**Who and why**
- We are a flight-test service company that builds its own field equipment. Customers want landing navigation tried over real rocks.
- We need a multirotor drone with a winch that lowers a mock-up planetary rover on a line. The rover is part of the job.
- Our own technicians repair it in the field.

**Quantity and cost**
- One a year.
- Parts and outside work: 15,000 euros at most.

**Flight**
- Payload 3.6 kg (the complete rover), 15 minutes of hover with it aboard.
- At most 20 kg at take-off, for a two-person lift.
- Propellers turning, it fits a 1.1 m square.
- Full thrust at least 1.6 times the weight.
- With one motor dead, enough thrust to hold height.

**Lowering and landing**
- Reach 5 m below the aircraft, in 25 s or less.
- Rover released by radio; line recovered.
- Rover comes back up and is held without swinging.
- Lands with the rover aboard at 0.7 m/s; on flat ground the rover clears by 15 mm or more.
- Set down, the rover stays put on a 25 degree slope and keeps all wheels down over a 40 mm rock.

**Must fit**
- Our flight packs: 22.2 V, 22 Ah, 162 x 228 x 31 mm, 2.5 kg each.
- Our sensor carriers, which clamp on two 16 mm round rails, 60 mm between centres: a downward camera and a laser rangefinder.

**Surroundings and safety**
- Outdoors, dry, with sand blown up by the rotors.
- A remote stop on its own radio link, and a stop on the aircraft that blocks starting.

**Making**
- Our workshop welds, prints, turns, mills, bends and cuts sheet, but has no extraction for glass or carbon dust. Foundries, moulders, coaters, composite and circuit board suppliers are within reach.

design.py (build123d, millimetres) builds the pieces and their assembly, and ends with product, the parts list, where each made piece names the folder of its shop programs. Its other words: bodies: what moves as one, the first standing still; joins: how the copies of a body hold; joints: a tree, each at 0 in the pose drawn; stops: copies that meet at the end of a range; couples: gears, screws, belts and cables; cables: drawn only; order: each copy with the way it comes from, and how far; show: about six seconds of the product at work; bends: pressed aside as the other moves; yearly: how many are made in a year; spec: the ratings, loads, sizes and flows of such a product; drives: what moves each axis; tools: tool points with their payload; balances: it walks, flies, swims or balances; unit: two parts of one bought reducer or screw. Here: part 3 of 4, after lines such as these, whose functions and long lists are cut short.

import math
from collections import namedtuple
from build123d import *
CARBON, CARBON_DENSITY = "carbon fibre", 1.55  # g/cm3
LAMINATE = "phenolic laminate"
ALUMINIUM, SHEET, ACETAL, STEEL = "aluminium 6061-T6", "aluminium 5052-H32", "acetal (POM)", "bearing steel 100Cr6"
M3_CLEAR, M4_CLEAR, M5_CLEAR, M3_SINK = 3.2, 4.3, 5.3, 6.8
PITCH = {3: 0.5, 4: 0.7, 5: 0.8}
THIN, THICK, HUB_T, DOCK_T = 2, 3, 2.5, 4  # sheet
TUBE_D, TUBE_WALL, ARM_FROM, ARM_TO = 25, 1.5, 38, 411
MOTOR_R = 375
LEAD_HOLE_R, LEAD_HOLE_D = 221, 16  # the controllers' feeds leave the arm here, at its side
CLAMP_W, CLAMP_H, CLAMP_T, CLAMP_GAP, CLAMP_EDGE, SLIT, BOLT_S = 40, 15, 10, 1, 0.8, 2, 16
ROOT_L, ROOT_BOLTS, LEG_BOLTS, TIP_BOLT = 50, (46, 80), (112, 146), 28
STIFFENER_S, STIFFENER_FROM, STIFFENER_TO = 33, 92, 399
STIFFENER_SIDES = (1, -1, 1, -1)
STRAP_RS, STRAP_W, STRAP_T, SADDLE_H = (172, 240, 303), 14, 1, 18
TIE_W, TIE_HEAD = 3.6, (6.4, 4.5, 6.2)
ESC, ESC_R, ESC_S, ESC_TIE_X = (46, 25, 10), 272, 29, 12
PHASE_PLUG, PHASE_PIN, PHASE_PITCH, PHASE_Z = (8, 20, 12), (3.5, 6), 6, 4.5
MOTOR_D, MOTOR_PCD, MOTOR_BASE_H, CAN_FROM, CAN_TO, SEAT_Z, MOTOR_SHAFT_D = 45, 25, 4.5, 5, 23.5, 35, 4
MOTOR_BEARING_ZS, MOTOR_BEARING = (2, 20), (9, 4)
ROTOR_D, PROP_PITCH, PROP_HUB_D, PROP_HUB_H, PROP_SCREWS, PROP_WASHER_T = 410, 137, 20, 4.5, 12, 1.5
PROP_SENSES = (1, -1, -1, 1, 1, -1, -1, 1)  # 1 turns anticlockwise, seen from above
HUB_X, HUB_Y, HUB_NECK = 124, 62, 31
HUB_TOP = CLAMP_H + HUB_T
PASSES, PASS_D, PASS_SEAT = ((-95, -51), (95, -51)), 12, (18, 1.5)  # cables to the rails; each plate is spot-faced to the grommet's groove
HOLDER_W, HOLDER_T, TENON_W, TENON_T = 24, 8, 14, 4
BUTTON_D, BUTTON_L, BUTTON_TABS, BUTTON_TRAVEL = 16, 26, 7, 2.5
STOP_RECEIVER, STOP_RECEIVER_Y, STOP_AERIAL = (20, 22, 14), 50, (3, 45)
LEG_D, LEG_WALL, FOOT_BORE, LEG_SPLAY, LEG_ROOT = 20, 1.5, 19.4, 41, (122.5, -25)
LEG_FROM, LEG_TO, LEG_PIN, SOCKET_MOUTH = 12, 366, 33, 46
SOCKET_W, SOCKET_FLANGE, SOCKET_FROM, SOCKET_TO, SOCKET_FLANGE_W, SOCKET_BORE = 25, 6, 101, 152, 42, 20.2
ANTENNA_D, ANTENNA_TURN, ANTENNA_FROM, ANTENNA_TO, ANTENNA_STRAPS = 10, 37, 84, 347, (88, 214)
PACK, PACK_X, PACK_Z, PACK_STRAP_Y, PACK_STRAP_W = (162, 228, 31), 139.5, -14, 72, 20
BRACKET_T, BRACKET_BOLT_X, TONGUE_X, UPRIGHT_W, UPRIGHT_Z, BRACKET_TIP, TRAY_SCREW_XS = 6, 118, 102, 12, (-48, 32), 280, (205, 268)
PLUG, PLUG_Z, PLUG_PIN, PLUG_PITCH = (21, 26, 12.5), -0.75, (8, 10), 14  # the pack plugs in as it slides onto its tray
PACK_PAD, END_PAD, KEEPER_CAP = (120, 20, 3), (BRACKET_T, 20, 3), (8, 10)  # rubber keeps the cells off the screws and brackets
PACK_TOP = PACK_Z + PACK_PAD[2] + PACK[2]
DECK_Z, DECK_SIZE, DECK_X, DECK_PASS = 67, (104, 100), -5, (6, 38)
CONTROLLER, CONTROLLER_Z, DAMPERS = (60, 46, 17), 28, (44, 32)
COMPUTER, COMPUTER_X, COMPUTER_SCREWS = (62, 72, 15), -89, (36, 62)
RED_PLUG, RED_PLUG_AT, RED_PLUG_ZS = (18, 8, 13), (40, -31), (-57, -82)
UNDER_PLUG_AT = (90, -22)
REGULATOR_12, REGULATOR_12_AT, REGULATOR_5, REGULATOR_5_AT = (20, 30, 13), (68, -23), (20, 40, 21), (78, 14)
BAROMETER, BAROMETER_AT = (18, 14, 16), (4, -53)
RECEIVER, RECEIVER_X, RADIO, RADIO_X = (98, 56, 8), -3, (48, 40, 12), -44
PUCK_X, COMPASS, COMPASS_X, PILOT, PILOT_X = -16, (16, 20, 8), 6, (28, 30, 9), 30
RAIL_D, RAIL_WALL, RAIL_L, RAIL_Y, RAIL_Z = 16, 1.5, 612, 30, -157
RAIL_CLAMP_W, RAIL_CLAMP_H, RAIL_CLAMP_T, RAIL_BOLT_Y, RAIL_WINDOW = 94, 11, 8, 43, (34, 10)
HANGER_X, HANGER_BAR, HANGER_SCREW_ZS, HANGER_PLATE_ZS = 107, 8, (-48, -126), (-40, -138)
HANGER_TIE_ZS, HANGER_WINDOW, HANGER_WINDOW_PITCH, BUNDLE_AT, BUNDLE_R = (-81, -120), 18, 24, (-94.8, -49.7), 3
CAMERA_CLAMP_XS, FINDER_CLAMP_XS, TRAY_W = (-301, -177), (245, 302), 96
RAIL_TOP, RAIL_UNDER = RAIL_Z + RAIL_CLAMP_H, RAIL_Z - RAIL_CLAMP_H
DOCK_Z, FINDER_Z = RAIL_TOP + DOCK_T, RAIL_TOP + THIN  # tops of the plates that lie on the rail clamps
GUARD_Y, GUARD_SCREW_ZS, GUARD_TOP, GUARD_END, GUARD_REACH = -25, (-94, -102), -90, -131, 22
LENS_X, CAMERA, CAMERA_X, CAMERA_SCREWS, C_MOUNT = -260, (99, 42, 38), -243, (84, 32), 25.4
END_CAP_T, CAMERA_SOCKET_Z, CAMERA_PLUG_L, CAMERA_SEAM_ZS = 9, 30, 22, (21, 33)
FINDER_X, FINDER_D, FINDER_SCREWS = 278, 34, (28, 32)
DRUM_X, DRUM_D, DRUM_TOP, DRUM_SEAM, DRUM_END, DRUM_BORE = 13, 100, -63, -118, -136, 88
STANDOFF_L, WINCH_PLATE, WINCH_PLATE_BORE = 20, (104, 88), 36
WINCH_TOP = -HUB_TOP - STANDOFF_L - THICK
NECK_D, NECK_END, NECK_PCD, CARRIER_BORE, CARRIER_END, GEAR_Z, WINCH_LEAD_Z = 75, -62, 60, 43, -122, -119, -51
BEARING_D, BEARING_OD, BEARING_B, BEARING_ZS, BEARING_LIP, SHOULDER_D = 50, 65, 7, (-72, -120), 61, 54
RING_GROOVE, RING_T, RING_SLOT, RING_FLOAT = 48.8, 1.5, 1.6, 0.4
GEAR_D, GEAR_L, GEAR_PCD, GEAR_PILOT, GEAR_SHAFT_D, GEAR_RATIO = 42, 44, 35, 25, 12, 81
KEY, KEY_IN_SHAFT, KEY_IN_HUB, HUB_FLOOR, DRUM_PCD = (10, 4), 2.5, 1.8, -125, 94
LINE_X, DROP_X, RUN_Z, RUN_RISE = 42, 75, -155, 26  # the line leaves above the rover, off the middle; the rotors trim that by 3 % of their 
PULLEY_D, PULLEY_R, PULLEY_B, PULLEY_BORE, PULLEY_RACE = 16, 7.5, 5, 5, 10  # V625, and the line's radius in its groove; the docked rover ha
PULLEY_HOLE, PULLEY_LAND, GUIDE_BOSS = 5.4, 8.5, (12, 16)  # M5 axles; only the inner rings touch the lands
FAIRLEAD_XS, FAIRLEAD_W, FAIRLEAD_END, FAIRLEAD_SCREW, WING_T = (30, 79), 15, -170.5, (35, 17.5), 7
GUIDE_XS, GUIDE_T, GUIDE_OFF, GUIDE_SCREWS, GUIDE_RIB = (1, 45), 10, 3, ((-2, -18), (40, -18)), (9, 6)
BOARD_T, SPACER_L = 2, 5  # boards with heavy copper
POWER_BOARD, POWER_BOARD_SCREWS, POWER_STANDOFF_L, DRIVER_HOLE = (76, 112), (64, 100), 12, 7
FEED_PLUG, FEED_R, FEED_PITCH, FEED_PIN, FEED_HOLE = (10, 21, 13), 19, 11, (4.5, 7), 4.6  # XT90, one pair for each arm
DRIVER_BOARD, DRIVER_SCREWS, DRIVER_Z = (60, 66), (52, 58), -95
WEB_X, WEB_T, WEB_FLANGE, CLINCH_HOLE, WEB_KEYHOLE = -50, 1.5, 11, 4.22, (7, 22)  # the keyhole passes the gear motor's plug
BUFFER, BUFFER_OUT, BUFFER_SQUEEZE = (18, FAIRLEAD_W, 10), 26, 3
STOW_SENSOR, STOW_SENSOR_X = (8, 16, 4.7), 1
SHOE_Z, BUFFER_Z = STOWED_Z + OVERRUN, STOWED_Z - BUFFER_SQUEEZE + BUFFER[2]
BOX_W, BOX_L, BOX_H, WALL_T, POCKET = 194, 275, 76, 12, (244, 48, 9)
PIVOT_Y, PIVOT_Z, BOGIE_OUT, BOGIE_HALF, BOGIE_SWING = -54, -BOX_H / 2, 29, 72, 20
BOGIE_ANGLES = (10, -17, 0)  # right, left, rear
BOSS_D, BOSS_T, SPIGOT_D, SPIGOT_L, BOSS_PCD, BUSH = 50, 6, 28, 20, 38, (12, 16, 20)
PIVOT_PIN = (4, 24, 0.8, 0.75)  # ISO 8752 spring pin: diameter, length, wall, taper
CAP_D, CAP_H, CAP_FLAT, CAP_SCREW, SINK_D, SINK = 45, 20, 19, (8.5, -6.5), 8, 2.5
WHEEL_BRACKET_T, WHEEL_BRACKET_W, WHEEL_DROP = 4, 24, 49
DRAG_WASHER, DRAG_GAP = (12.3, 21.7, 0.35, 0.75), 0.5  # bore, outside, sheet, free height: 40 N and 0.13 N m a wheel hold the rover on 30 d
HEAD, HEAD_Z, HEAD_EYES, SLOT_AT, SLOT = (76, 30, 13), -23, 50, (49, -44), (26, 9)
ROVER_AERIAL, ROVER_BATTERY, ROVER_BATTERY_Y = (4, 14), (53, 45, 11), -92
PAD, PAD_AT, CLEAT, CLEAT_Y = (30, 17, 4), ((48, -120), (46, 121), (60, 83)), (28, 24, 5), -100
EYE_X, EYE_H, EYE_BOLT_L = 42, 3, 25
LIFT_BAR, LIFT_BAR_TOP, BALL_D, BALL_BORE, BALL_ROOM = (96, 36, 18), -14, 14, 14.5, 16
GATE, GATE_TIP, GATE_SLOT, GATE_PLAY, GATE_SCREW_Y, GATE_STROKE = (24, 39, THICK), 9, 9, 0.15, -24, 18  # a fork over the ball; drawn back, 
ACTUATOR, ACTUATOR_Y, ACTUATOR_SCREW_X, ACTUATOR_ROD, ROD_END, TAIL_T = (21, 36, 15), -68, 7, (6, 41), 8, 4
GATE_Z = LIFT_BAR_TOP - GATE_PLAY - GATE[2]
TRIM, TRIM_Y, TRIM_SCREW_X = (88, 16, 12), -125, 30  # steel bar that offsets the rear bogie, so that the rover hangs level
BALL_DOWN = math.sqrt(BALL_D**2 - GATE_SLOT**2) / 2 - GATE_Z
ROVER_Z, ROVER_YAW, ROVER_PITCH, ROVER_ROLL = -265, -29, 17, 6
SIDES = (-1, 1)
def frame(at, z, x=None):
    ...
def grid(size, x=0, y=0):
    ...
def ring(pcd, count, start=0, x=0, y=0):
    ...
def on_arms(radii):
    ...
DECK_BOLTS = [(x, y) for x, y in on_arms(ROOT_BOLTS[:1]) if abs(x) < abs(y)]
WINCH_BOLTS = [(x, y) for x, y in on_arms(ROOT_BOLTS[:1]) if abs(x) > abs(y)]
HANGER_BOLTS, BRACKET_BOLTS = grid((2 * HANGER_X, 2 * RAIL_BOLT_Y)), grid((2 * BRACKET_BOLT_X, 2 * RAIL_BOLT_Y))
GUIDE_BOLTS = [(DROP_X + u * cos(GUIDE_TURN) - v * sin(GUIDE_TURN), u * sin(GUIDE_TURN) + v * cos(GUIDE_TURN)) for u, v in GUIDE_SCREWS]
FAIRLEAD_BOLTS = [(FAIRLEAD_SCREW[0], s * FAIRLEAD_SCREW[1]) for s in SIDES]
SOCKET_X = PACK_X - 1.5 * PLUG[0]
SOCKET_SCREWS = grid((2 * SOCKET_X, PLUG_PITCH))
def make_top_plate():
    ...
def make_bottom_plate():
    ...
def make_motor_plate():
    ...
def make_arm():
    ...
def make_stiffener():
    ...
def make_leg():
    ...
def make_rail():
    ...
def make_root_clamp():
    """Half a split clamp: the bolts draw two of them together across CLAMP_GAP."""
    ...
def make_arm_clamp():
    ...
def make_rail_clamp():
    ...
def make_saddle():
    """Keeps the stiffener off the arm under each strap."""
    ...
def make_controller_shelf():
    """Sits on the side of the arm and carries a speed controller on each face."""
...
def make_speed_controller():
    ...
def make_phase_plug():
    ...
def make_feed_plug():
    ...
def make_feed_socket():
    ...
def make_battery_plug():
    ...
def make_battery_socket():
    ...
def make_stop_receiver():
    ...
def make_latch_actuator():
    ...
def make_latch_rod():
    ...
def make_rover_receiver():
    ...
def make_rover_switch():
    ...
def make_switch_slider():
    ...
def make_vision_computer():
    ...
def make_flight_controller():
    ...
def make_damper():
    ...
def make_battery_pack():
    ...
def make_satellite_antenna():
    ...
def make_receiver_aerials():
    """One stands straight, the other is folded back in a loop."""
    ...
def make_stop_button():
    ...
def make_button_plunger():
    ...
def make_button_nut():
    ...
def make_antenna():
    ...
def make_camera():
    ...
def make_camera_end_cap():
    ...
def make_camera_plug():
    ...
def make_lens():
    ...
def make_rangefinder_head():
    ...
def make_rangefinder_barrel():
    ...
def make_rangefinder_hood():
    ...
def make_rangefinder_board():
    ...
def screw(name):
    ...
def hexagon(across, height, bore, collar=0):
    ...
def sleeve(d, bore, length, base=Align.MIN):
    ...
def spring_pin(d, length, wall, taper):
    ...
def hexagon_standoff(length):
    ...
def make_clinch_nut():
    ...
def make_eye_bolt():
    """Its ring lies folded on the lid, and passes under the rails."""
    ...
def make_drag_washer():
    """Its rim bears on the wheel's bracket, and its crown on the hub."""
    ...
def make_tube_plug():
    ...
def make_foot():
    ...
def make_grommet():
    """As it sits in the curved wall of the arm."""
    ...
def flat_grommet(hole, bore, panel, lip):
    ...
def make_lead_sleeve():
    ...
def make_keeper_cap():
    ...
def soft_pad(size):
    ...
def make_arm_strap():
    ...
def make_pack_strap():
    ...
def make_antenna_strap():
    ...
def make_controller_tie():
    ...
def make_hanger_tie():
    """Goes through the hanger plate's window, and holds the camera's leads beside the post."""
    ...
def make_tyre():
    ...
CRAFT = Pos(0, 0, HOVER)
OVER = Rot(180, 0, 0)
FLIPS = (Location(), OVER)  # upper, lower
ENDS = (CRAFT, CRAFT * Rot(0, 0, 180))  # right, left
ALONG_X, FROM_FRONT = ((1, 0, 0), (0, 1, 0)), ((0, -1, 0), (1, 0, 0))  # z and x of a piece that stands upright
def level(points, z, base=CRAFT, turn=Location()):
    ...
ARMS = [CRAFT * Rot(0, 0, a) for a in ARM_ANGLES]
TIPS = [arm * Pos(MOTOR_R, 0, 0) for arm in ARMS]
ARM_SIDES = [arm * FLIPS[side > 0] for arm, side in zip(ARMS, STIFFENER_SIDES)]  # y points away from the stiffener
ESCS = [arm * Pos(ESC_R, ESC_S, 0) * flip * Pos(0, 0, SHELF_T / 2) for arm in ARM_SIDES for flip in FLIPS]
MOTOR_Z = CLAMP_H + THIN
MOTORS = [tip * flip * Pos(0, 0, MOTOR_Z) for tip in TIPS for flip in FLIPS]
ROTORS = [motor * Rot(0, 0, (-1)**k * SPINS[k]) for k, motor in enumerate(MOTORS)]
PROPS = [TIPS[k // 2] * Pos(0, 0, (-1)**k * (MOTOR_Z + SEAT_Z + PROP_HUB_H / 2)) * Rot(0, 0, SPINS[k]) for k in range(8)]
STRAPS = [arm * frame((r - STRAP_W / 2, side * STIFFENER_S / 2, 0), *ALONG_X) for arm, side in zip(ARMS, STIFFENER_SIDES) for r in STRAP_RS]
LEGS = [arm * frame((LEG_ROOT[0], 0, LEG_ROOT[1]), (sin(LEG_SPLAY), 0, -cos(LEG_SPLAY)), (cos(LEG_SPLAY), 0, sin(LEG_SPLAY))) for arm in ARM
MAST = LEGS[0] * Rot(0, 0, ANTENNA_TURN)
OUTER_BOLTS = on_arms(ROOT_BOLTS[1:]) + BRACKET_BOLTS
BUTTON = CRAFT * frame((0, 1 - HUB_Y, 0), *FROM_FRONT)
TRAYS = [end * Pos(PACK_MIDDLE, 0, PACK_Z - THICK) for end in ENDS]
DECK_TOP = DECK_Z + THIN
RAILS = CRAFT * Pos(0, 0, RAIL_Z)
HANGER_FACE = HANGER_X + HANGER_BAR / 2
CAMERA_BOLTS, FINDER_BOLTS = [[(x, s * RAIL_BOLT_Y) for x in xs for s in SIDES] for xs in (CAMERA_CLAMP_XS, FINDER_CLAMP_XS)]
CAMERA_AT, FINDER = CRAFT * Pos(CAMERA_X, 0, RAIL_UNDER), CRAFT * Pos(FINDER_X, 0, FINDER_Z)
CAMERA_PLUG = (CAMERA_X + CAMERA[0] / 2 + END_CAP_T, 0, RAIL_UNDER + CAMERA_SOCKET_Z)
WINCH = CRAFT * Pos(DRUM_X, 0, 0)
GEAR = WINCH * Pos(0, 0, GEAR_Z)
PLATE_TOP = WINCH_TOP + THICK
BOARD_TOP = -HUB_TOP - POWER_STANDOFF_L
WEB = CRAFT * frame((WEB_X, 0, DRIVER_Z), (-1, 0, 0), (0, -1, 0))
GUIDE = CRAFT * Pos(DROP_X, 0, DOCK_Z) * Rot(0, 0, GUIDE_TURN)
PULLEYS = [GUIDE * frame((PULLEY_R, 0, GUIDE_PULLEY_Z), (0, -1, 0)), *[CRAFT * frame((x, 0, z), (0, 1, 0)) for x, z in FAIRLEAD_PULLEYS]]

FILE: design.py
PULLEY_GRIPS = [(PULLEY_B / 2, GUIDE_OFF + GUIDE_BOSS[1])] + 2 * [(FAIRLEAD_W / 2, FAIRLEAD_W / 2)]  # to the screw's head and to its nut
PULLEY_HEADS = [at * Pos(0, 0, -head) * OVER for at, (head, nut) in zip(PULLEYS, PULLEY_GRIPS)]

NIPPLE = CRAFT * Pos(LINE_X, 0, ROVER_Z)
ROVER = NIPPLE * Rot(0, 0, ROVER_YAW) * Rot(ROVER_PITCH, 0, 0) * Rot(0, ROVER_ROLL, 0) * Pos(0, 0, BALL_DOWN)
FRONT, BACK = [ROVER * frame((0, s * WALL_L / 2, PIVOT_Z), (0, s, 0), (-s, 0, 0)) for s in SIDES]
SWITCH_AT, ROVER_RECEIVER = FRONT * Pos(SLOT_AT[0], SLOT_AT[1] - PIVOT_Z, 0), FRONT * Pos(0, HEAD_Z - PIVOT_Z, 0) * OVER
PIVOTS = [*[ROVER * frame((s * BOX_W / 2, PIVOT_Y, PIVOT_Z), (s, 0, 0), (0, s, 0)) for s in (1, -1)], BACK * Pos(0, 0, THICK)]
BOGIES = [pivot * Rot(0, 0, a) for pivot, a in zip(PIVOTS, BOGIE_ANGLES)]
RODS = [bogie * frame((0, 0, BOGIE_OUT), *ALONG_X) for bogie in BOGIES]
POSTS = [*[bogie * frame((s * BOGIE_HALF, 0, BOGIE_OUT), (0, 1, 0), (0, 0, 1)) for bogie in BOGIES[:2] for s in SIDES],
         *[BOGIES[2] * frame((s * TRACK, 0, BOGIE_OUT), (0, 1, 0), (s, 0, 0)) for s in SIDES]]
BRACKETS = [post * frame((-CAP_FLAT - WHEEL_BRACKET_T, 0, 0), *ALONG_X) for post in POSTS]
WHEELS = [bracket * Pos(0, -WHEEL_DROP, WHEEL_BRACKET_T) for bracket in BRACKETS]

AT = {
    # hub and arms
    "Top plate": [CRAFT * Pos(0, 0, CLAMP_H)],
    "Bottom plate": [CRAFT * Pos(0, 0, -HUB_TOP)],
    "Arm": [arm * Pos(ARM_FROM, 0, 0) for arm in ARM_SIDES],
    "Stiffener": [arm * Pos(STIFFENER_FROM, side * STIFFENER_S, 0) for arm, side in zip(ARMS, STIFFENER_SIDES)],
    "Saddle": STRAPS,
    "Arm strap": STRAPS,
    "Tube plug": [*[arm * frame((ARM_TO, 0, 0), *ALONG_X) for arm in ARMS],
                  *[arm * frame((STIFFENER_TO, side * STIFFENER_S, 0), *ALONG_X) for arm, side in zip(ARMS, STIFFENER_SIDES)]],
    "Grommet": [arm * Pos(LEAD_HOLE_R, 0, 0) for arm in ARM_SIDES],
    "Root clamp": [arm * flip * frame((ARM_FROM, 0, 0), *ALONG_X) for arm in ARMS for flip in FLIPS],
    "Arm clamp": [arm * frame((r - CLAMP_T / 2, 0, 0), *ALONG_X) for arm in ARMS for r in (*LEG_BOLTS, MOTOR_R - TIP_BOLT, MOTOR_R + TIP_BOLT)],
    "Plate grommet": level(PASSES, -HUB_TOP) + level(PASSES, CLAMP_H) + level([DECK_PASS], DECK_Z) + level([(0, 0)], CLAMP_H),
    "Hub bolt": level(OUTER_BOLTS, HUB_TOP),
    "Hub nut": level(OUTER_BOLTS, -HUB_TOP, turn=OVER),
    "Button holder": [BUTTON],
    "Stop button": [BUTTON],
    "Button plunger": [BUTTON],
    "Button nut": [BUTTON * Pos(0, 0, THIN - HOLDER_T)],
    "Stop receiver": level([(0, STOP_RECEIVER_Y)], -CLAMP_H),
    # power board
    "Power board": level([(0, 0)], BOARD_TOP - BOARD_T),
    "Board standoff": level(grid(POWER_BOARD_SCREWS), BOARD_TOP),
    "Power board screw": level(grid(POWER_BOARD_SCREWS), BOARD_TOP - BOARD_T, turn=OVER),
    "Board standoff screw": level(grid(POWER_BOARD_SCREWS), -CLAMP_H),

    "Feed socket": [arm * Pos(FEED_R, 0, BOARD_TOP) for arm in ARMS],
    "Feed plug": [arm * Pos(FEED_R, 0, BOARD_TOP + FEED_PLUG[2]) for arm in ARMS],
    # rotors
    "Motor plate": [motor * Pos(0, 0, -THIN) for motor in MOTORS],
    "Tip bolt": [at for tip in TIPS for at in level(grid((2 * TIP_BOLT, 2 * BOLT_S)), MOTOR_Z, tip)],
    "Tip nut": [at for tip in TIPS for at in level(grid((2 * TIP_BOLT, 2 * BOLT_S)), -MOTOR_Z, tip, OVER)],
    "Motor base": MOTORS,
    "Motor stator": MOTORS,
    "Motor bearing": [motor * Pos(0, 0, z) for motor in MOTORS for z in MOTOR_BEARING_ZS],
    "Motor can": ROTORS,
    "Motor cap": ROTORS,
    "Motor shaft": ROTORS,
    "Motor screw": [at for motor in MOTORS for at in level(ring(MOTOR_PCD, 4, 45), -THIN, motor, OVER)],
    "Propeller ccw": [at for at, sense in zip(PROPS, PROP_SENSES) if sense > 0],
    "Propeller cw": [at for at, sense in zip(PROPS, PROP_SENSES) if sense < 0],
    "Prop washer": [rotor * Pos(0, 0, SEAT_Z + PROP_HUB_H) for rotor in ROTORS],
    "Prop screw": [at for rotor in ROTORS for at in level(ring(PROP_SCREWS, 2), SEAT_Z + PROP_HUB_H + PROP_WASHER_T, rotor)],
    "Controller shelf": [arm * frame((ESC_R, 0, 0), *ALONG_X) for arm in ARM_SIDES],
    "Speed controller": ESCS,
    "Controller tie": [arm * frame((ESC_R + s * ESC_TIE_X - TIE_W / 2, 0, 0), *ALONG_X) for arm in ARM_SIDES for s in SIDES],
    "Phase plug": [esc * frame((ESC[0] / 2, 0, PHASE_Z), (1, 0, 0), (0, 0, 1)) for esc in ESCS],
    # legs
    "Leg socket": [arm * Rot(90, 0, 0) for arm in ARMS],
    "Socket bolt": level(on_arms(LEG_BOLTS), HUB_TOP),
    "Leg": [leg * frame((0, 0, LEG_FROM), (-1, 0, 0), (0, 0, 1)) for leg in LEGS],
    "Leg bolt": [leg * frame((0, SOCKET_W / 2, LEG_PIN), (0, 1, 0)) for leg in LEGS],
    "Leg nut": [leg * frame((0, -SOCKET_W / 2, LEG_PIN), (0, -1, 0)) for leg in LEGS],
    "Foot": [leg * Pos(0, 0, LEG_TO) for leg in LEGS],
    "Antenna": [MAST * Pos((LEG_D + ANTENNA_D) / 2, 0, ANTENNA_FROM)],
    "Antenna strap": [MAST * Pos(0, 0, t) for t in ANTENNA_STRAPS],
    # batteries
    "Battery bracket": [end * frame((0, s * RAIL_BOLT_Y + BRACKET_T / 2, 0), *FROM_FRONT) for end in ENDS for s in SIDES],
    "Battery tray": TRAYS,
    "Tray screw": [tray * Pos(b.at) for tray in TRAYS for b in TRAY_BORES],
    "Keeper screw": [end * frame((BRACKET_BORES[-1].at[0], s * RAIL_BOLT_Y, BRACKET_BORES[-1].at[1]), (-1, 0, 0)) for end in ENDS for s in SIDES],
    "Keeper cap": [end * frame((HUB_X + 0.5 + UPRIGHT_W, s * RAIL_BOLT_Y, BRACKET_BORES[-1].at[1]), (1, 0, 0)) for end in ENDS for s in SIDES],
    "Pack pad": [tray * Pos(0, s * RAIL_BOLT_Y, THICK) for tray in TRAYS for s in SIDES],
    "End pad": [end * frame((PACK_X - END_PAD[2], s * RAIL_BOLT_Y, PACK_TOP - END_PAD[1] / 2 - 5), *ALONG_X) for end in ENDS for s in SIDES],
    "Battery pack": [tray * Pos(0, 0, THICK + PACK_PAD[2]) for tray in TRAYS],
    "Pack strap": [tray * frame((0, s * PACK_STRAP_Y + PACK_STRAP_W / 2, (THICK + PACK_TOP - PACK_Z) / 2), *FROM_FRONT) for tray in TRAYS for s in SIDES],
    "Battery socket": [end * Pos(SOCKET_X, 0, 0) for end in ENDS],
    "Battery socket screw": level(SOCKET_SCREWS, -HUB_TOP, turn=OVER),
    "Battery plug": [end * frame((PACK_X - PLUG[0], 0, PLUG_Z), (1, 0, 0), (0, 0, 1)) for end in ENDS],
    # avionics
    "Vision computer": level([(COMPUTER_X, 0)], HUB_TOP),
    "Computer screw": level(grid(COMPUTER_SCREWS, COMPUTER_X), CLAMP_H, turn=OVER),
    "Damper": level(grid(DAMPERS), HUB_TOP),
    "Flight controller": level([(0, 0)], CONTROLLER_Z),
    "Computer regulator": level([REGULATOR_12_AT], HUB_TOP),
    "Avionics regulator": level([REGULATOR_5_AT], HUB_TOP),
    "Barometer": level([BAROMETER_AT], HUB_TOP),
    "Red plug": [*level([(s * RED_PLUG_AT[0], RED_PLUG_AT[1]) for s in SIDES], HUB_TOP),
                 *[CRAFT * frame((HANGER_X - HANGER_BAR / 2, -RAIL_BOLT_Y - HANGER_BAR / 2, z), (-1, 0, 0), (0, 0, 1)) for z in RED_PLUG_ZS],
                 FINDER * frame((-FINDER_D / 2 - BOARD_T, 0, 12), (-1, 0, 0), (0, 0, 1)),
                 *level([(s * UNDER_PLUG_AT[0], UNDER_PLUG_AT[1]) for s in SIDES], -HUB_TOP, turn=Rot(180, 0, 90))],
    "Deck post": level(DECK_BOLTS, HUB_TOP),
    "Post bolt": level(DECK_BOLTS, -HUB_TOP, turn=OVER),
    "Deck": level([(0, 0)], DECK_Z),
    "Deck screw": level(DECK_BOLTS, DECK_TOP),
    "Satellite receiver": level([(RECEIVER_X, 0)], DECK_Z, turn=OVER),
    "Data radio": level([(RADIO_X, 0)], DECK_Z - RECEIVER[2], turn=OVER),
    "Satellite antenna": level([(PUCK_X, 0)], DECK_TOP),
    "Compass": level([(COMPASS_X, 0)], DECK_TOP),
    "Pilot receiver": level([(PILOT_X, 0)], DECK_TOP),
    "Receiver aerials": level([(PILOT_X + PILOT[0] / 2, 0)], DECK_TOP),
    # rails and sensors
    "Hanger post": level(HANGER_BOLTS, DOCK_Z),
    "Hanger bolt": level(HANGER_BOLTS, HUB_TOP),
    "Hanger plate": [end * frame((HANGER_FACE, 0, 0), *ALONG_X) for end in ENDS],
    "Hanger screw": [end * frame((HANGER_FACE + THIN, s * RAIL_BOLT_Y, z), (1, 0, 0)) for end in ENDS for s in SIDES for z in HANGER_SCREW_ZS],
    "Hanger tie": [CRAFT * Pos(*BUNDLE_AT, z) for z in HANGER_TIE_ZS],
    "Guard": [end * frame((HANGER_FACE + THIN, GUARD_Y + BRACKET_T / 2, 0), *FROM_FRONT) for end in ENDS],
    "Guard screw": [end * frame((HANGER_FACE, GUARD_Y, z), (-1, 0, 0)) for end in ENDS for z in GUARD_SCREW_ZS],
    "Rail": [RAILS * Pos(-RAIL_L / 2, s * RAIL_Y, 0) for s in SIDES],
    "Rail clamp": [RAILS * frame((x - RAIL_CLAMP_T / 2, 0, 0), *ALONG_X) for x in (*CAMERA_CLAMP_XS, -HANGER_X, HANGER_X, *FINDER_CLAMP_XS)],
    "Dock bolt": level(HANGER_BOLTS, RAIL_UNDER, turn=OVER),
    "Rail bolt": level(CAMERA_BOLTS, RAIL_TOP) + level(FINDER_BOLTS, FINDER_Z),
    "Rail nut": level(CAMERA_BOLTS, RAIL_UNDER - THIN, turn=OVER) + level(FINDER_BOLTS, RAIL_UNDER, turn=OVER),
    "Dock plate": level([(0, 0)], RAIL_TOP),
    "Camera tray": level([(0, 0)], RAIL_UNDER - THIN),
    "Camera": [CAMERA_AT],
    "Camera end cap": [CAMERA_AT],
    "Camera plug": [CRAFT * frame(CAMERA_PLUG, (1, 0, 0))],
    "Camera screw": level(grid(CAMERA_SCREWS), -THIN, CAMERA_AT, OVER),
    "Lens": level([(LENS_X, 0)], RAIL_UNDER),
    "Rangefinder plate": level([(0, 0)], RAIL_TOP),
    "Rangefinder head": [FINDER],
    "Rangefinder lid": [FINDER * Pos(0, 0, 20)],
    "Rangefinder barrel": [FINDER],
    "Rangefinder hood": [FINDER],
    "Rangefinder board": [FINDER],
    "Rangefinder screw": level(grid(FINDER_SCREWS), -THIN, FINDER, OVER),
    # winch
    "Winch plate": level([(0, 0)], WINCH_TOP),
    "Standoff": level(WINCH_BOLTS, PLATE_TOP),
    "Winch bolt": level(WINCH_BOLTS, HUB_TOP),
    "Standoff screw": level([b.at[:2] for b in WINCH_PLATE_BORES], WINCH_TOP, turn=OVER),
    "Driver screw": level([(x, y) for x, y in WINCH_BOLTS if x < 0], WINCH_TOP - WEB_T, turn=OVER),
    "Carrier": [WINCH],
    "Lead sleeve": [WINCH * frame((-NECK_D / 2 - 1, 0, WINCH_LEAD_Z), (1, 0, 0))],
    "Carrier screw": level(ring(NECK_PCD, 4, 45), PLATE_TOP, WINCH),
    "Winch gearbox": [GEAR],
    "Winch output": [GEAR],
    "Winch motor": [GEAR],
    "Winch rotor": [GEAR],
    "Winch brake": [GEAR],
    "Gearbox screw": level(ring(GEAR_PCD, 4, 45), CARRIER_END, WINCH, OVER),
    "Key": [WINCH * frame((GEAR_SHAFT_D / 2 - KEY_IN_SHAFT, 0, KEY_Z), (1, 0, 0), (0, 0, 1))],
    "Bearing inner ring": [WINCH * Pos(0, 0, z) for z in BEARING_ZS],
    "Bearing outer ring": [WINCH * Pos(0, 0, z) for z in BEARING_ZS],
    "Bearing balls": [WINCH * Pos(0, 0, z) for z in BEARING_ZS],
    "Snap ring": [WINCH * Pos(0, 0, z) for z in (BEARING_ZS[0] - RING_T, RING_ZS[1])],
    "Drum": [WINCH],
    "Drum hub": [WINCH],
    "Drum screw": level(ring(DRUM_PCD, 6), DRUM_END, WINCH, OVER),
    "Line winding": [WINCH],
    "Spacer": level(grid(DRIVER_SCREWS), WEB_T, WEB),
    "Driver bracket": level([(WEB_X, 0)], WINCH_TOP),
    "Bracket grommet": [CRAFT * frame((WEB_X, 0, WINCH_TOP + WEB_WINDOW[0]), (-1, 0, 0))],
    "Clinch nut": level(grid(DRIVER_SCREWS), 0, WEB, OVER),
    "Winch board": [WEB * Pos(0, 0, WEB_T + SPACER_L)],
    "Winch board screw": level(grid(DRIVER_SCREWS), WEB_T + SPACER_L + BOARD_T, WEB),
    "Guide post": [GUIDE],
    "Fairlead": [CRAFT],
    "Guide screw": level(GUIDE_BOLTS, DOCK_Z + WING_T) + level(FAIRLEAD_BOLTS, DOCK_Z),
    "Guide nut": level(GUIDE_BOLTS, RAIL_TOP, turn=OVER) + level(FAIRLEAD_BOLTS, RAIL_TOP - WING_T, turn=OVER),
    "Pulley inner ring": PULLEYS,
    "Pulley outer ring": PULLEYS,
    "Guide pulley screw": PULLEY_HEADS[:1],
    "Pulley screw": PULLEY_HEADS[1:],
    "Pulley nut": [at * Pos(0, 0, nut) for at, (head, nut) in zip(PULLEYS, PULLEY_GRIPS)],
    "Line eyelet": level([(LINE_X, 0)], FAIRLEAD_END),
    "Dock buffer": level([(LINE_X + s * BUFFER_OUT, 0) for s in SIDES], BUFFER_Z, turn=OVER),
    "Stow sensor": level([(STOW_SENSOR_X, 0)], SHOE_Z + STOW_SENSOR[2], turn=OVER),
    "Ball nipple": [NIPPLE],
    # rover
    "Lid": [ROVER * Pos(0, 0, -THIN)],
    "Floor": [ROVER * Pos(0, 0, -BOX_H)],
    "Front plate": [FRONT],
    "Back plate": [BACK],
    "Side wall": [ROVER * frame((s * BOX_W / 2, 0, PIVOT_Z), (-s, 0, 0), (0, 1, 0)) for s in (1, -1)],
    "Lid screw": level(LID_SCREWS, 0, ROVER),
    "Trim weight": level([(0, TRIM_Y)], THIN - BOX_H, ROVER),
    "Trim screw": level(TRIM_SCREWS, -BOX_H, ROVER, OVER),
    "Floor screw": level(LID_SCREWS, -BOX_H, ROVER, OVER),
    "End screw": level(END_SCREWS, THICK, FRONT) + level(END_SCREWS, THICK, BACK),
    "Dock socket": [ROVER],
    "Lifting bar": [ROVER * Pos(0, 0, LIFT_BAR_TOP)],
    "Eye bolt": [ROVER * Rot(0, 0, a) * Pos(EYE_X, 0, 0) for a in (180, 0)],
    "Latch gate": [ROVER * Pos(0, 0, GATE_Z)],
    "Gate screw": level([(0, GATE_SCREW_Y)], GATE_Z + GATE[2], ROVER),
    "Latch actuator": [ROVER],
    "Latch rod": [ROVER],
    "Actuator screw": level(ACTUATOR_SCREWS, LIFT_BAR_TOP + TAIL_T, ROVER),
    "Rover receiver": [ROVER_RECEIVER],
    "Rover battery": level([(0, ROVER_BATTERY_Y)], THIN - BOX_H, ROVER),
    "Rover switch": [SWITCH_AT],
    "Switch slider": [SWITCH_AT],
    "Dummy head": [FRONT * Pos(0, HEAD_Z - PIVOT_Z, THICK)],
    "Head screw": level(HEAD_SCREWS, 0, FRONT, OVER),
    "Lid pad": level([(s * x, y) for x, y in PAD_AT for s in SIDES], 0, ROVER),
    "Lid cleat": level([(0, CLEAT_Y)], 0, ROVER),
    "Pivot boss": PIVOTS,
    "Pivot bush": [pivot * Pos(0, 0, BUSH_END) for pivot in PIVOTS],
    "Boss screw": [at for pivot in PIVOTS for at in level(BOSS_SCREWS, -THICK, pivot, OVER)],
    "Pivot shaft": BOGIES,
    "Pivot pin": [bogie * frame((PIVOT_PIN[1] / 2, 0, PIN_Z), (1, 0, 0), (0, 0, 1)) for bogie in BOGIES],
    "Pivot screw": [bogie * Pos(0, 0, PIVOT_END - SINK) for bogie in BOGIES],
    "Bogie rod": RODS[:2],
    "Rear rod": RODS[2:],
    "Wheel cap": POSTS,
    "Cap screw": [post * Pos(0, 0, CAP_H / 2 - SINK) for post in POSTS],
    "Wheel bracket": BRACKETS,
    "Bracket screw": [at for bracket in BRACKETS for at in level([b.at[:2] for b in WHEEL_BRACKET_BORES], 0, bracket, OVER)],
    "Stub axle": WHEELS,
    "Axle screw": [wheel * Pos(0, 0, -WHEEL_BRACKET_T) * OVER for wheel in WHEELS],
    "Drag washer": WHEELS,
    "Wheel hub": [wheel * Pos(0, 0, DRAG_GAP) for wheel in WHEELS],
    "Tyre": [wheel * Pos(0, 0, 2) for wheel in WHEELS],
}

# Every nut on a through bolt has a nylon ring; every screw that runs in tapped metal is set with medium thread locker.
SCREWS = {name: size for size, names in {
    "ISO4762 M3x40": ("Hub bolt", "Socket bolt", "Post bolt", "Hanger bolt", "Winch bolt", "Tip bolt"),
    "ISO4762 M3x30": ("Leg bolt", "Rail bolt"),
    "ISO4762 M3x20": ("Keeper screw",),
    "ISO4762 M3x6": ("Motor screw",),  # with medium thread lock
    "ISO7380 M3x30": ("Dock bolt",),
    "ISO7380 M3x25": ("Drum screw",),
    "ISO7380 M3x16": ("Guide screw",),
    "ISO7380 M3x12": ("Prop screw",),
    "ISO7380 M3x10": ("Driver screw", "Winch board screw", "Bracket screw"),
    "ISO7380 M3x8": ("Computer screw", "Deck screw", "Hanger screw", "Lid screw", "Floor screw", "End screw", "Boss screw", "Rangefinder screw",
                     "Battery socket screw", "Gate screw", "Actuator screw"),
    "ISO7380 M3x6": ("Guard screw", "Camera screw", "Power board screw"),
    "ISO7380 M4x10": ("Carrier screw", "Gearbox screw", "Trim screw"),
    "ISO7380 M4x12": ("Pivot screw", "Cap screw"),
    "ISO7380 M5x12": ("Axle screw",),
    "ISO7380 M5x25": ("Pulley screw",),
    "ISO7380 M5x30": ("Guide pulley screw",),
    "ISO10642 M3x8": ("Tray screw", "Standoff screw", "Board standoff screw"),
    "TAPPING 2.9x9.5": ("Head screw",)}.items() for name in names}
NUTS = ("Hub nut", "Tip nut", "Leg nut", "Rail nut", "Guide nut")


def placed(piece, name):
    return [at * piece for at in AT[name]]


def screws(name):
    return placed(screw(SCREWS[name]), name)


if __name__ == "__main__":
    lock_nut = hexagon(5.5, 4, 3, 1.6)
    assembly = Compound(children=[
        *placed(make_top_plate(), "Top plate"),  # Top plate
        *placed(make_bottom_plate(), "Bottom plate"),  # Bottom plate
        *placed(make_arm(), "Arm"),  # Arm
        *placed(make_stiffener(), "Stiffener"),  # Stiffener
        *placed(make_saddle(), "Saddle"),  # Saddle
        *placed(make_arm_strap(), "Arm strap"),  # Arm strap
        *placed(make_tube_plug(), "Tube plug"),  # Tube plug
        *placed(make_grommet(), "Grommet"),  # Grommet
        *placed(make_root_clamp(), "Root clamp"),  # Root clamp
        *placed(make_arm_clamp(), "Arm clamp"),  # Arm clamp
        *placed(flat_grommet(PASS_D, 8, PASS_SEAT[1], 2), "Plate grommet"),  # Plate grommet
        *screws("Hub bolt"),  # Hub bolt
        *placed(lock_nut, "Hub nut"),  # Hub nut
        *placed(make_button_holder(), "Button holder"),  # Button holder
        *placed(make_stop_button(), "Stop button"),  # Stop button
        *placed(make_button_plunger(), "Button plunger"),  # Button plunger
        *placed(make_button_nut(), "Button nut"),  # Button nut
        *placed(make_stop_receiver(), "Stop receiver"),  # Stop receiver
        *placed(make_power_board(), "Power board"),  # Power board
        *placed(hexagon_standoff(POWER_STANDOFF_L), "Board standoff"),  # Board standoff
        *screws("Power board screw"),  # Power board screw
        *screws("Board standoff screw"),  # Board standoff screw
        *placed(make_feed_socket(), "Feed socket"),  # Feed socket
        *placed(make_feed_plug(), "Feed plug"),  # Feed plug
        *placed(make_motor_plate(), "Motor plate"),  # Motor plate
        *screws("Tip bolt"),  # Tip bolt
        *placed(lock_nut, "Tip nut"),  # Tip nut
        *placed(make_motor_base(), "Motor base"),  # Motor base
        *placed(make_motor_stator(), "Motor stator"),  # Motor stator
        *placed(make_motor_bearing(), "Motor bearing"),  # Motor bearing
        *placed(make_motor_can(), "Motor can"),  # Motor can
        *placed(make_motor_cap(), "Motor cap"),  # Motor cap
        *placed(make_motor_shaft(), "Motor shaft"),  # Motor shaft
        *screws("Motor screw"),  # Motor screw
        *placed(make_propeller_ccw(), "Propeller ccw"),  # Propeller ccw
        *placed(make_propeller_cw(), "Propeller cw"),  # Propeller cw
        *placed(make_prop_washer(), "Prop washer"),  # Prop washer
        *screws("Prop screw"),  # Prop screw
        *placed(make_controller_shelf(), "Controller shelf"),  # Controller shelf
        *placed(make_speed_controller(), "Speed controller"),  # Speed controller
        *placed(make_controller_tie(), "Controller tie"),  # Controller tie
        *placed(make_phase_plug(), "Phase plug"),  # Phase plug
        *placed(make_leg_socket(), "Leg socket"),  # Leg socket
        *screws("Socket bolt"),  # Socket bolt
        *placed(make_leg(), "Leg"),  # Leg
        *screws("Leg bolt"),  # Leg bolt
        *placed(lock_nut, "Leg nut"),  # Leg nut
        *placed(make_foot(), "Foot"),  # Foot
        *placed(make_antenna(), "Antenna"),  # Antenna
        *placed(make_antenna_strap(), "Antenna strap"),  # Antenna strap
        *placed(make_battery_bracket(), "Battery bracket"),  # Battery bracket
        *placed(make_battery_tray(), "Battery tray"),  # Battery tray
        *screws("Tray screw"),  # Tray screw
        *screws("Keeper screw"),  # Keeper screw
        *placed(make_keeper_cap(), "Keeper cap"),  # Keeper cap
        *placed(soft_pad(PACK_PAD), "Pack pad"),  # Pack pad
        *placed(soft_pad(END_PAD), "End pad"),  # End pad
        *placed(make_battery_pack(), "Battery pack"),  # Battery pack
        *placed(make_pack_strap(), "Pack strap"),  # Pack strap
        *placed(make_battery_socket(), "Battery socket"),  # Battery socket
        *screws("Battery socket screw"),  # Battery socket screw
        *placed(make_battery_plug(), "Battery plug"),  # Battery plug
        *placed(make_vision_computer(), "Vision computer"),  # Vision computer
        *screws("Computer screw"),  # Computer screw
        *placed(make_damper(), "Damper"),  # Damper
        *placed(make_flight_controller(), "Flight controller"),  # Flight controller
        *placed(case(REGULATOR_12), "Computer regulator"),  # Computer regulator
        *placed(finned(REGULATOR_5, 6), "Avionics regulator"),  # Avionics regulator
        *placed(case(BAROMETER, 3, 2), "Barometer"),  # Barometer
        *placed(case(RED_PLUG, 1), "Red plug"),  # Red plug
        *placed(make_deck_post(), "Deck post"),  # Deck post
        *screws("Post bolt"),  # Post bolt
        *placed(make_deck(), "Deck"),  # Deck
        *screws("Deck screw"),  # Deck screw
        *placed(case(RECEIVER), "Satellite receiver"),  # Satellite receiver
        *placed(case(RADIO, 3), "Data radio"),  # Data radio
        *placed(make_satellite_antenna(), "Satellite antenna"),  # Satellite antenna
        *placed(case(COMPASS), "Compass"),  # Compass
        *placed(case(PILOT), "Pilot receiver"),  # Pilot receiver
        *placed(make_receiver_aerials(), "Receiver aerials"),  # Receiver aerials
        *placed(make_hanger_post(), "Hanger post"),  # Hanger post
        *screws("Hanger bolt"),  # Hanger bolt
        *placed(make_hanger_plate(), "Hanger plate"),  # Hanger plate
        *screws("Hanger screw"),  # Hanger screw
        *placed(make_hanger_tie(), "Hanger tie"),  # Hanger tie
        *placed(make_guard(), "Guard"),  # Guard
        *screws("Guard screw"),  # Guard screw
        *placed(make_rail(), "Rail"),  # Rail
        *placed(make_rail_clamp(), "Rail clamp"),  # Rail clamp
        *screws("Dock bolt"),  # Dock bolt
        *screws("Rail bolt"),  # Rail bolt
        *placed(lock_nut, "Rail nut"),  # Rail nut
        *placed(make_dock_plate(), "Dock plate"),  # Dock plate
        *placed(make_camera_tray(), "Camera tray"),  # Camera tray
        *placed(make_camera(), "Camera"),  # Camera
        *placed(make_camera_end_cap(), "Camera end cap"),  # Camera end cap
        *placed(make_camera_plug(), "Camera plug"),  # Camera plug
        *screws("Camera screw"),  # Camera screw
        *placed(make_lens(), "Lens"),  # Lens
        *placed(make_rangefinder_plate(), "Rangefinder plate"),  # Rangefinder plate
        *placed(make_rangefinder_head(), "Rangefinder head"),  # Rangefinder head
        *placed(case((FINDER_D, 38, THIN)), "Rangefinder lid"),  # Rangefinder lid
        *placed(make_rangefinder_barrel(), "Rangefinder barrel"),  # Rangefinder barrel
        *placed(make_rangefinder_hood(), "Rangefinder hood"),  # Rangefinder hood

        *placed(make_rangefinder_board(), "Rangefinder board"),  # Rangefinder board
        *screws("Rangefinder screw"),  # Rangefinder screw
        *placed(make_winch_plate(), "Winch plate"),  # Winch plate
        *placed(hexagon_standoff(STANDOFF_L), "Standoff"),  # Standoff
        *screws("Winch bolt"),  # Winch bolt
        *screws("Standoff screw"),  # Standoff screw
        *screws("Driver screw"),  # Driver screw
        *placed(make_carrier(), "Carrier"),  # Carrier
        *placed(make_lead_sleeve(), "Lead sleeve"),  # Lead sleeve
        *screws("Carrier screw"),  # Carrier screw
        *placed(make_winch_gearbox(), "Winch gearbox"),  # Winch gearbox
        *placed(make_winch_output(), "Winch output"),  # Winch output
        *placed(make_winch_motor(), "Winch motor"),  # Winch motor
        *placed(make_winch_rotor(), "Winch rotor"),  # Winch rotor
        *placed(make_winch_brake(), "Winch brake"),  # Winch brake
        *screws("Gearbox screw"),  # Gearbox screw
        *placed(make_key(), "Key"),  # Key
        *placed(make_bearing_inner_ring(), "Bearing inner ring"),  # Bearing inner ring
        *placed(make_bearing_outer_ring(), "Bearing outer ring"),  # Bearing outer ring
        *placed(make_bearing_balls(), "Bearing balls"),  # Bearing balls
        *placed(make_snap_ring(), "Snap ring"),  # Snap ring
        *placed(make_drum(), "Drum"),  # Drum
        *placed(make_drum_hub(), "Drum hub"),  # Drum hub
        *screws("Drum screw"),  # Drum screw
        *placed(make_line_winding(), "Line winding"),  # Line winding
        *placed(sleeve(6, M3_CLEAR, SPACER_L), "Spacer"),  # Spacer
        *placed(make_driver_bracket(), "Driver bracket"),  # Driver bracket
        *placed(make_clinch_nut(), "Clinch nut"),  # Clinch nut
        *placed(flat_grommet(PASS_D, 8, WEB_T, 2), "Bracket grommet"),  # Bracket grommet
        *placed(make_winch_board(), "Winch board"),  # Winch board
        *screws("Winch board screw"),  # Winch board screw
        *placed(make_guide_post(), "Guide post"),  # Guide post
        *placed(make_fairlead(), "Fairlead"),  # Fairlead
        *screws("Guide screw"),  # Guide screw
        *placed(lock_nut, "Guide nut"),  # Guide nut
        *placed(make_pulley_inner_ring(), "Pulley inner ring"),  # Pulley inner ring
        *placed(make_pulley_outer_ring(), "Pulley outer ring"),  # Pulley outer ring
        *screws("Guide pulley screw"),  # Guide pulley screw
        *screws("Pulley screw"),  # Pulley screw
        *placed(hexagon(8, 6.2, PULLEY_BORE, 1.5), "Pulley nut"),  # Pulley nut
        *placed(make_line_eyelet(), "Line eyelet"),  # Line eyelet
        *placed(soft_pad(BUFFER), "Dock buffer"),  # Dock buffer
        *placed(case(STOW_SENSOR), "Stow sensor"),  # Stow sensor
        *placed(make_ball_nipple(), "Ball nipple"),  # Ball nipple
        *placed(make_lid(), "Lid"),  # Lid
        *placed(make_floor(), "Floor"),  # Floor
        *placed(make_front_plate(), "Front plate"),  # Front plate
        *placed(make_back_plate(), "Back plate"),  # Back plate
        *placed(make_side_wall(), "Side wall"),  # Side wall
        *screws("Lid screw"),  # Lid screw
        *placed(make_trim_weight(), "Trim weight"),  # Trim weight
        *screws("Trim screw"),  # Trim screw
        *screws("Floor screw"),  # Floor screw
        *screws("End screw"),  # End screw
        *placed(make_lifting_bar(), "Lifting bar"),  # Lifting bar
        *placed(make_eye_bolt(), "Eye bolt"),  # Eye bolt
        *placed(make_dock_socket(), "Dock socket"),  # Dock socket
        *placed(make_latch_gate(), "Latch gate"),  # Latch gate
        *screws("Gate screw"),  # Gate screw
        *placed(make_latch_actuator(), "Latch actuator"),  # Latch actuator
        *placed(make_latch_rod(), "Latch rod"),  # Latch rod
        *screws("Actuator screw"),  # Actuator screw
        *placed(make_rover_receiver(), "Rover receiver"),  # Rover receiver
        *placed(case(ROVER_BATTERY, 5, 2), "Rover battery"),  # Rover battery
        *placed(make_rover_switch(), "Rover switch"),  # Rover switch
        *placed(make_switch_slider(), "Switch slider"),  # Switch slider
        *placed(make_dummy_head(), "Dummy head"),  # Dummy head
        *screws("Head screw"),  # Head screw
        *placed(make_lid_pad(), "Lid pad"),  # Lid pad
        *placed(make_lid_cleat(), "Lid cleat"),  # Lid cleat
        *placed(make_pivot_boss(), "Pivot boss"),  # Pivot boss
        *placed(sleeve(BUSH[1], BUSH[0], BUSH[2]), "Pivot bush"),  # Pivot bush
        *screws("Boss screw"),  # Boss screw
        *placed(make_pivot_shaft(), "Pivot shaft"),  # Pivot shaft
        *placed(spring_pin(*PIVOT_PIN), "Pivot pin"),  # Pivot pin
        *screws("Pivot screw"),  # Pivot screw
        *placed(make_bogie_rod(), "Bogie rod"),  # Bogie rod
        *placed(make_rear_rod(), "Rear rod"),  # Rear rod
        *placed(make_wheel_cap(), "Wheel cap"),  # Wheel cap
        *screws("Cap screw"),  # Cap screw
        *placed(make_wheel_bracket(), "Wheel bracket"),  # Wheel bracket
        *screws("Bracket screw"),  # Bracket screw
        *placed(make_stub_axle(), "Stub axle"),  # Stub axle
        *screws("Axle screw"),  # Axle screw
        *placed(make_drag_washer(), "Drag washer"),  # Drag washer
        *placed(make_wheel_hub(), "Wheel hub"),  # Wheel hub
        *placed(make_tyre(), "Tyre"),  # Tyre
    ])


# ---------------------------------------------------------------- the product

def copies(name, numbers=None):
    return [f"{name}-{k}" for k in numbers or range(1, len(AT[name]) + 1)]


def pairs(k, each=2):
    """The copies that belong to the k-th of several like assemblies."""
    return range(each * (k - 1) + 1, each * k + 1)


def point(at, local=(0, 0, 0)):
    return [round(v, 3) for v in (at * Pos(local)).position]


def way(at, local=(0, 0, 1)):
    return [round(v, 5) + 0 for v in (at * Pos(local)).position - at.position]


def threads(bores):
    return [{"male": False, "d": b.d, "pitch": PITCH[b.d], "from": list(b.at), "to": list(Vector(b.at) + Vector(b.along) * b.depth)} for b in bores if b.kind in ("tapped", "blind")]


def made(material, finish, bores=()):
    return {"material": material, "finish": finish, **({"threads": threads(bores)} if threads(bores) else {})}


def bought(name, finish, grams, material="ABS", **more):
    return {"bought": name, "finish": finish, "grams": grams, "material": material, **more}


def carbon_tube(d, wall, length, drilled=""):
    """Stock multirotor tube, which its supplier cuts to length and drills."""
    name = f"roll-wrapped carbon fibre tube {d} x {wall}, 3K twill, 100 GPa lengthwise, cut to {length}"
    grams = math.pi * (d - wall) * wall * length * CARBON_DENSITY / 1000
    return bought(f"{name}, {drilled}" if drilled else name, WEAVE, round(grams), CARBON)


WEAVE, BLACK, WHITE, BRIGHT, ANODISED = "#1b1b1d plastic", "black plastic", "white plastic", "aluminium", "black anodised"
MOTOR = "brushless outrunner motor 4016, 500 KV, shaft 4, 0.8 N m, peak 1 N m"
GEAR_MOTOR = "flat brushless gear motor 42 mm, 24 V 50 W, with Hall sensors, planetary gearbox 81:1 and spring-applied brake 0.1 N m"
BEARING = "thin section bearing 50 x 65 x 7, radial, 6.1 kN, sealed on both sides, 61810-2RS"
PULLEY = "sealed V-groove ball bearing V625-2RS, 5 x 16 x 5, static rating 670 N"
FINDER_UNIT = "laser rangefinder module 5 V 1 W, 0.1 to 50 m"
CAMERA_UNIT = "machine vision camera 12 V 4 W, C mount"
PILOT_UNIT = "radio control receiver 2.4 GHz, 5 V"
PUSH_BUTTON = "panel push button 16 mm, latching, flush, 3 A"
BATTERY = "lithium polymer battery pack 6S, 22.2 V 22 Ah, with protection board, thermistor and a QS8 plug on its end"
LATCH_ACTUATOR = "micro linear servo actuator 6 V, stroke 20, 50 N, 10 mm/s, self-locking lead screw"
SLIDE_SWITCH = "slide switch for receiver packs, 6 V 3 A, with detent"

MADE = {
    **{name: made(ALUMINIUM, ANODISED) for name in ("Top plate", "Bottom plate", "Motor plate", "Dock plate")},
    **{name: made(LAMINATE, WEAVE) for name in ("Deck", "Battery tray", "Hanger plate", "Camera tray", "Winch plate")},
    # clamps and sockets are anodised in their tube seats too, the bright ones clear: carbon corrodes bare aluminium
    "Root clamp": made(ALUMINIUM, BRIGHT),
    "Arm clamp": made(ALUMINIUM, ANODISED),
    "Rail clamp": made(ALUMINIUM, BRIGHT),
    "Leg socket": made(ALUMINIUM, ANODISED, SOCKET_BORES),
    "Battery bracket": made(ALUMINIUM, BRIGHT, BRACKET_BORES),
    "Deck post": made(ALUMINIUM, BRIGHT, POST_BORES),
    "Hanger post": made(ALUMINIUM, ANODISED, HANGER_BORES),
    "Guard": made(ALUMINIUM, BRIGHT, GUARD_BORES),
    "Rangefinder plate": made(SHEET, BRIGHT),
    "Carrier": made(ALUMINIUM, BRIGHT, CARRIER_BORES),
    "Drum": made(ALUMINIUM, BRIGHT, DRUM_BORES),
    "Drum hub": made(ALUMINIUM, BRIGHT),
    "Driver bracket": made(SHEET, BRIGHT),
    **{name: made("PA12", BLACK) for name in ("Saddle", "Controller shelf", "Button holder", "Guide post", "Fairlead", "Dock socket")},
    "Power board": made("FR4", "#16181a plastic"),
    "Winch board": made("FR4", "#16181a plastic"),
    **{name: made(SHEET, BRIGHT) for name in ("Lid", "Floor", "Front plate", "Back plate", "Latch gate")},
    "Side wall": made(ALUMINIUM, BRIGHT, WALL_BORES),
    "Trim weight": made("mild steel S235", "zinc steel", TRIM_BORES),
    "Lifting bar": made(ALUMINIUM, BRIGHT, LIFT_BORES),
    "Pivot boss": made(ALUMINIUM, BRIGHT, BOSS_BORES),
    "Pivot shaft": made(ALUMINIUM, BRIGHT),
    "Bogie rod": made(ALUMINIUM, BRIGHT, rod_bores(BOGIE_HALF)),
    "Rear rod": made(ALUMINIUM, BRIGHT, rod_bores(TRACK)),
    "Wheel cap": made(ALUMINIUM, BRIGHT, CAP_BORES),
    "Wheel bracket": made(ALUMINIUM, BRIGHT),
    "Stub axle": made(ALUMINIUM, BRIGHT, AXLE_BORES),
    "Wheel hub": made(ACETAL, WHITE),
    **{name: made("PA12", WHITE) for name in ("Dummy head", "Lid pad", "Lid cleat")},
}

BOUGHT = {
    "Arm": carbon_tube(TUBE_D, TUBE_WALL, ARM_TO - ARM_FROM, f"side hole {LEAD_HOLE_D} at {LEAD_HOLE_R - ARM_FROM}"),
    "Stiffener": carbon_tube(TUBE_D, TUBE_WALL, STIFFENER_TO - STIFFENER_FROM),
    "Leg": carbon_tube(LEG_D, LEG_WALL, LEG_TO - LEG_FROM, f"cross hole {M3_CLEAR} at {LEG_PIN - LEG_FROM}"),
    "Rail": carbon_tube(RAIL_D, RAIL_WALL, RAIL_L),
    "Motor base": bought(MOTOR, BRIGHT, 18.5, ALUMINIUM, threads=threads(MOTOR_TAPS)),
    "Motor stator": bought(MOTOR, "copper", 101, "copper"),
    "Motor bearing": bought(MOTOR, "steel", 1, STEEL),
    "Motor can": bought(MOTOR, "black paint", 53, "mild steel S235"),
    "Motor cap": bought(MOTOR, BRIGHT, 12, ALUMINIUM, threads=threads(PROP_TAPS)),
    "Motor shaft": bought(MOTOR, "steel", 4, "steel C45"),
    "Propeller ccw": bought("carbon propeller 16 x 5.4, anticlockwise", "#2a2b30 plastic", 27, "PA6-GF30"),
    "Propeller cw": bought("carbon propeller 16 x 5.4, clockwise", "#2a2b30 plastic", 27, "PA6-GF30"),
    "Prop washer": bought("propeller cover plate, two M3 at 12 mm", BRIGHT, 1, ALUMINIUM),
    "Speed controller": bought("brushless speed controller 60 A, 6S, with a phase current limit set to 52 A, finned, with sockets for its leads", BLACK, 36),
    "Phase plug": bought("three-pole motor plug MR60, keyed, 60 V 60 A", BLACK, 5, "PA6"),
    "Feed socket": bought("power socket XT90 for boards, upright, keyed, 60 V DC 90 A", "#e3c11c plastic", 8, "PA6"),
    "Feed plug": bought("power plug XT90, keyed, 60 V DC 90 A", "#e3c11c plastic", 8, "PA6"),
    **{name: bought("cable tie 3.6 x 200, nylon, 180 N", BLACK, 0.96, "PA6", flexible=True) for name in ("Controller tie", "Hanger tie")},
    "Tube plug": bought("tube end plug or cap, plug for tube dia. 25 x 1-2.5", BLACK, 2.9, "LDPE"),
    "Foot": bought("rubber foot for a 20 mm tube, domed", "black rubber", 9, "rubber"),
    "Grommet": bought("rubber grommet for a 16 mm hole, 16 x 12, 1.5 mm panel", "black rubber", 1.38, "rubber", flexible=True),
    # leads are threaded by their small ends; where a plug needs the bare hole, the grommet or sleeve is slit and goes round the lead afterwards; the slits are not drawn
    **{name: bought("rubber grommet for a 12 mm hole, 12 x 8, 1.5 mm panel", "black rubber", 0.9, "rubber", flexible=True) for name in ("Plate grommet", "Bracket grommet")},
    "Lead sleeve": bought("rubber cable sleeve for a 10 mm hole, bore 6, 17 long", "black rubber", 1.1, "rubber"),
    "Keeper cap": bought("rubber bumper cap for M3, 8 x 10", "black rubber", 0.55, "rubber"),
    "Pack pad": bought("self-adhesive silicone strip 120 x 20 x 3", "black rubber", 8.4, "silicone"),
    "End pad": bought("self-adhesive silicone strip 20 x 6 x 3", "black rubber", 0.4, "silicone"),
    "Dock buffer": bought("self-adhesive silicone sponge pad 18 x 15 x 10, 75 kPa at 30 %", "black rubber", 1, "foam"),
    **{name: bought(f"hook and loop strap {width} mm", "black fabric", grams, "fabric", flexible=True)
       for name, width, grams in (("Arm strap", STRAP_W, 1.5), ("Antenna strap", STRAP_W, 1), ("Pack strap", PACK_STRAP_W, 5))},
    "Stop button": bought(PUSH_BUTTON, "black paint", 13.7, "stainless steel 304", threads=[{"male": True, "d": BUTTON_D, "pitch": 1, "from": [0, 0, 0], "to": [0, 0, -15]}]),
    "Button plunger": bought(PUSH_BUTTON, "black paint", 2.3, "stainless steel 304"),
    "Button nut": bought(PUSH_BUTTON, "steel", 2.4, "brass C360", threads=[{"male": False, "d": BUTTON_D, "pitch": 1, "from": [0, 0, -2], "to": [0, 0, -5]}]),
    "Stop receiver": bought("radio stop receiver 433 MHz, 10 to 30 V, with a start and a stop relay", BLACK, 14),
    "Battery pack": bought(BATTERY, BLACK, 2500, "PVC"),
    "Battery plug": bought(BATTERY, "#e3c11c plastic", 13, "PA6"),
    "Battery socket": bought("battery socket QS8 on a foot with two M3 inserts, keyed, anti-spark, 60 V DC 110 A, 300 A peak", "#d8242c plastic", 20, "PA6", threads=threads(SOCKET_TAPS)),
    "Red plug": bought("four-pole connector pair, keyed, 5 A", "#d8242c plastic", 4, "PA6"),
    "Vision computer": bought("embedded vision computer 12 V 10 W, in a finned case", ANODISED, 130, ALUMINIUM, threads=threads(COMPUTER_TAPS)),
    "Flight controller": bought("flight controller 5 V with inertial sensors", "#8d8f94 plastic", 45),
    "Damper": bought("self-adhesive silicone damper 10 x 10", "#e0c060 rubber", 0.7, "silicone"),
    "Computer regulator": bought("step-down regulator 12 V 3 A", "#e9e4c8 plastic", 16),
    "Avionics regulator": bought("step-down regulator 5 V 5 A", BLACK, 28),
    "Barometer": bought("barometer module 5 V in a foam shield", "#3a3d42 plastic", 5),
    "Satellite receiver": bought("satellite navigation receiver 5 V", BLACK, 50),
    "Satellite antenna": bought("active satellite antenna 24 mm", "#b9c2c6 plastic", 14),
    "Data radio": bought("data radio 5 V, 868 MHz", WHITE, 30),
    "Antenna": bought("rod antenna 868 MHz", BLACK, 26),
    "Compass": bought("compass module 5 V", BLACK, 4),
    "Pilot receiver": bought(PILOT_UNIT, WHITE, 10),
    "Receiver aerials": bought(PILOT_UNIT, BLACK, 1),
    "Camera": bought(CAMERA_UNIT, "black paint", 190, ALUMINIUM, threads=[*threads(CAMERA_TAPS), {"male": False, "d": C_MOUNT, "pitch": 0.794, "from": [LENS_X - CAMERA_X, 0, 0], "to": [LENS_X - CAMERA_X, 0, 6]}]),
    "Camera end cap": bought(CAMERA_UNIT, "#f0581e plastic", 12,
                             threads=[{"male": True, "d": 8, "pitch": 1, "from": [CAMERA[0] / 2 + END_CAP_T, 0, CAMERA_SOCKET_Z], "to": [CAMERA[0] / 2 + END_CAP_T + 6, 0, CAMERA_SOCKET_Z]}]),
    "Camera plug": bought("keyed screw-lock cable plug M8, 6 poles", "chrome", 9, "brass C360", threads=[{"male": False, "d": 8, "pitch": 1, "from": [0, 0, 0], "to": [0, 0, 7]}]),
    "Lens": bought("C mount lens 8 mm f/1.4", "black paint", 105, ALUMINIUM, threads=[{"male": True, "d": C_MOUNT, "pitch": 0.794, "from": [0, 0, 0], "to": [0, 0, 4]}]),
    "Rangefinder head": bought(FINDER_UNIT, BLACK, 22, threads=threads(FINDER_TAPS)),
    "Rangefinder lid": bought(FINDER_UNIT, BRIGHT, 7, ALUMINIUM),
    "Rangefinder barrel": bought(FINDER_UNIT, "#dfe2ea plastic", 45),
    "Rangefinder hood": bought(FINDER_UNIT, BLACK, 10),
    "Rangefinder board": bought(FINDER_UNIT, "#1f7a3a plastic", 10, "FR4"),
    "Winch gearbox": bought(GEAR_MOTOR, "steel", 270, "steel C45", threads=threads(GEAR_TAPS)),
    "Winch output": bought(GEAR_MOTOR, "steel", 60, "steel C45"),
    "Winch motor": bought(GEAR_MOTOR, "blackened steel", 65, "mild steel S235"),
    "Winch rotor": bought(GEAR_MOTOR, "steel", 55, "steel C45"),
    "Winch brake": bought(GEAR_MOTOR, "blackened steel", 75, "mild steel S235"),
    "Key": bought("parallel key DIN6885 A 4 x 4 x 10, steel C45", "steel", 1.1, "steel C45"),
    "Bearing inner ring": bought(BEARING, "steel", 20.7, STEEL),
    "Bearing outer ring": bought(BEARING, "steel", 23.6, STEEL),
    "Bearing balls": bought(BEARING, "steel", 6.9, STEEL),
    "Snap ring": bought("snap ring SW 50, on a shaft 50", "blackened steel", 4.2, "spring steel", flexible=True),
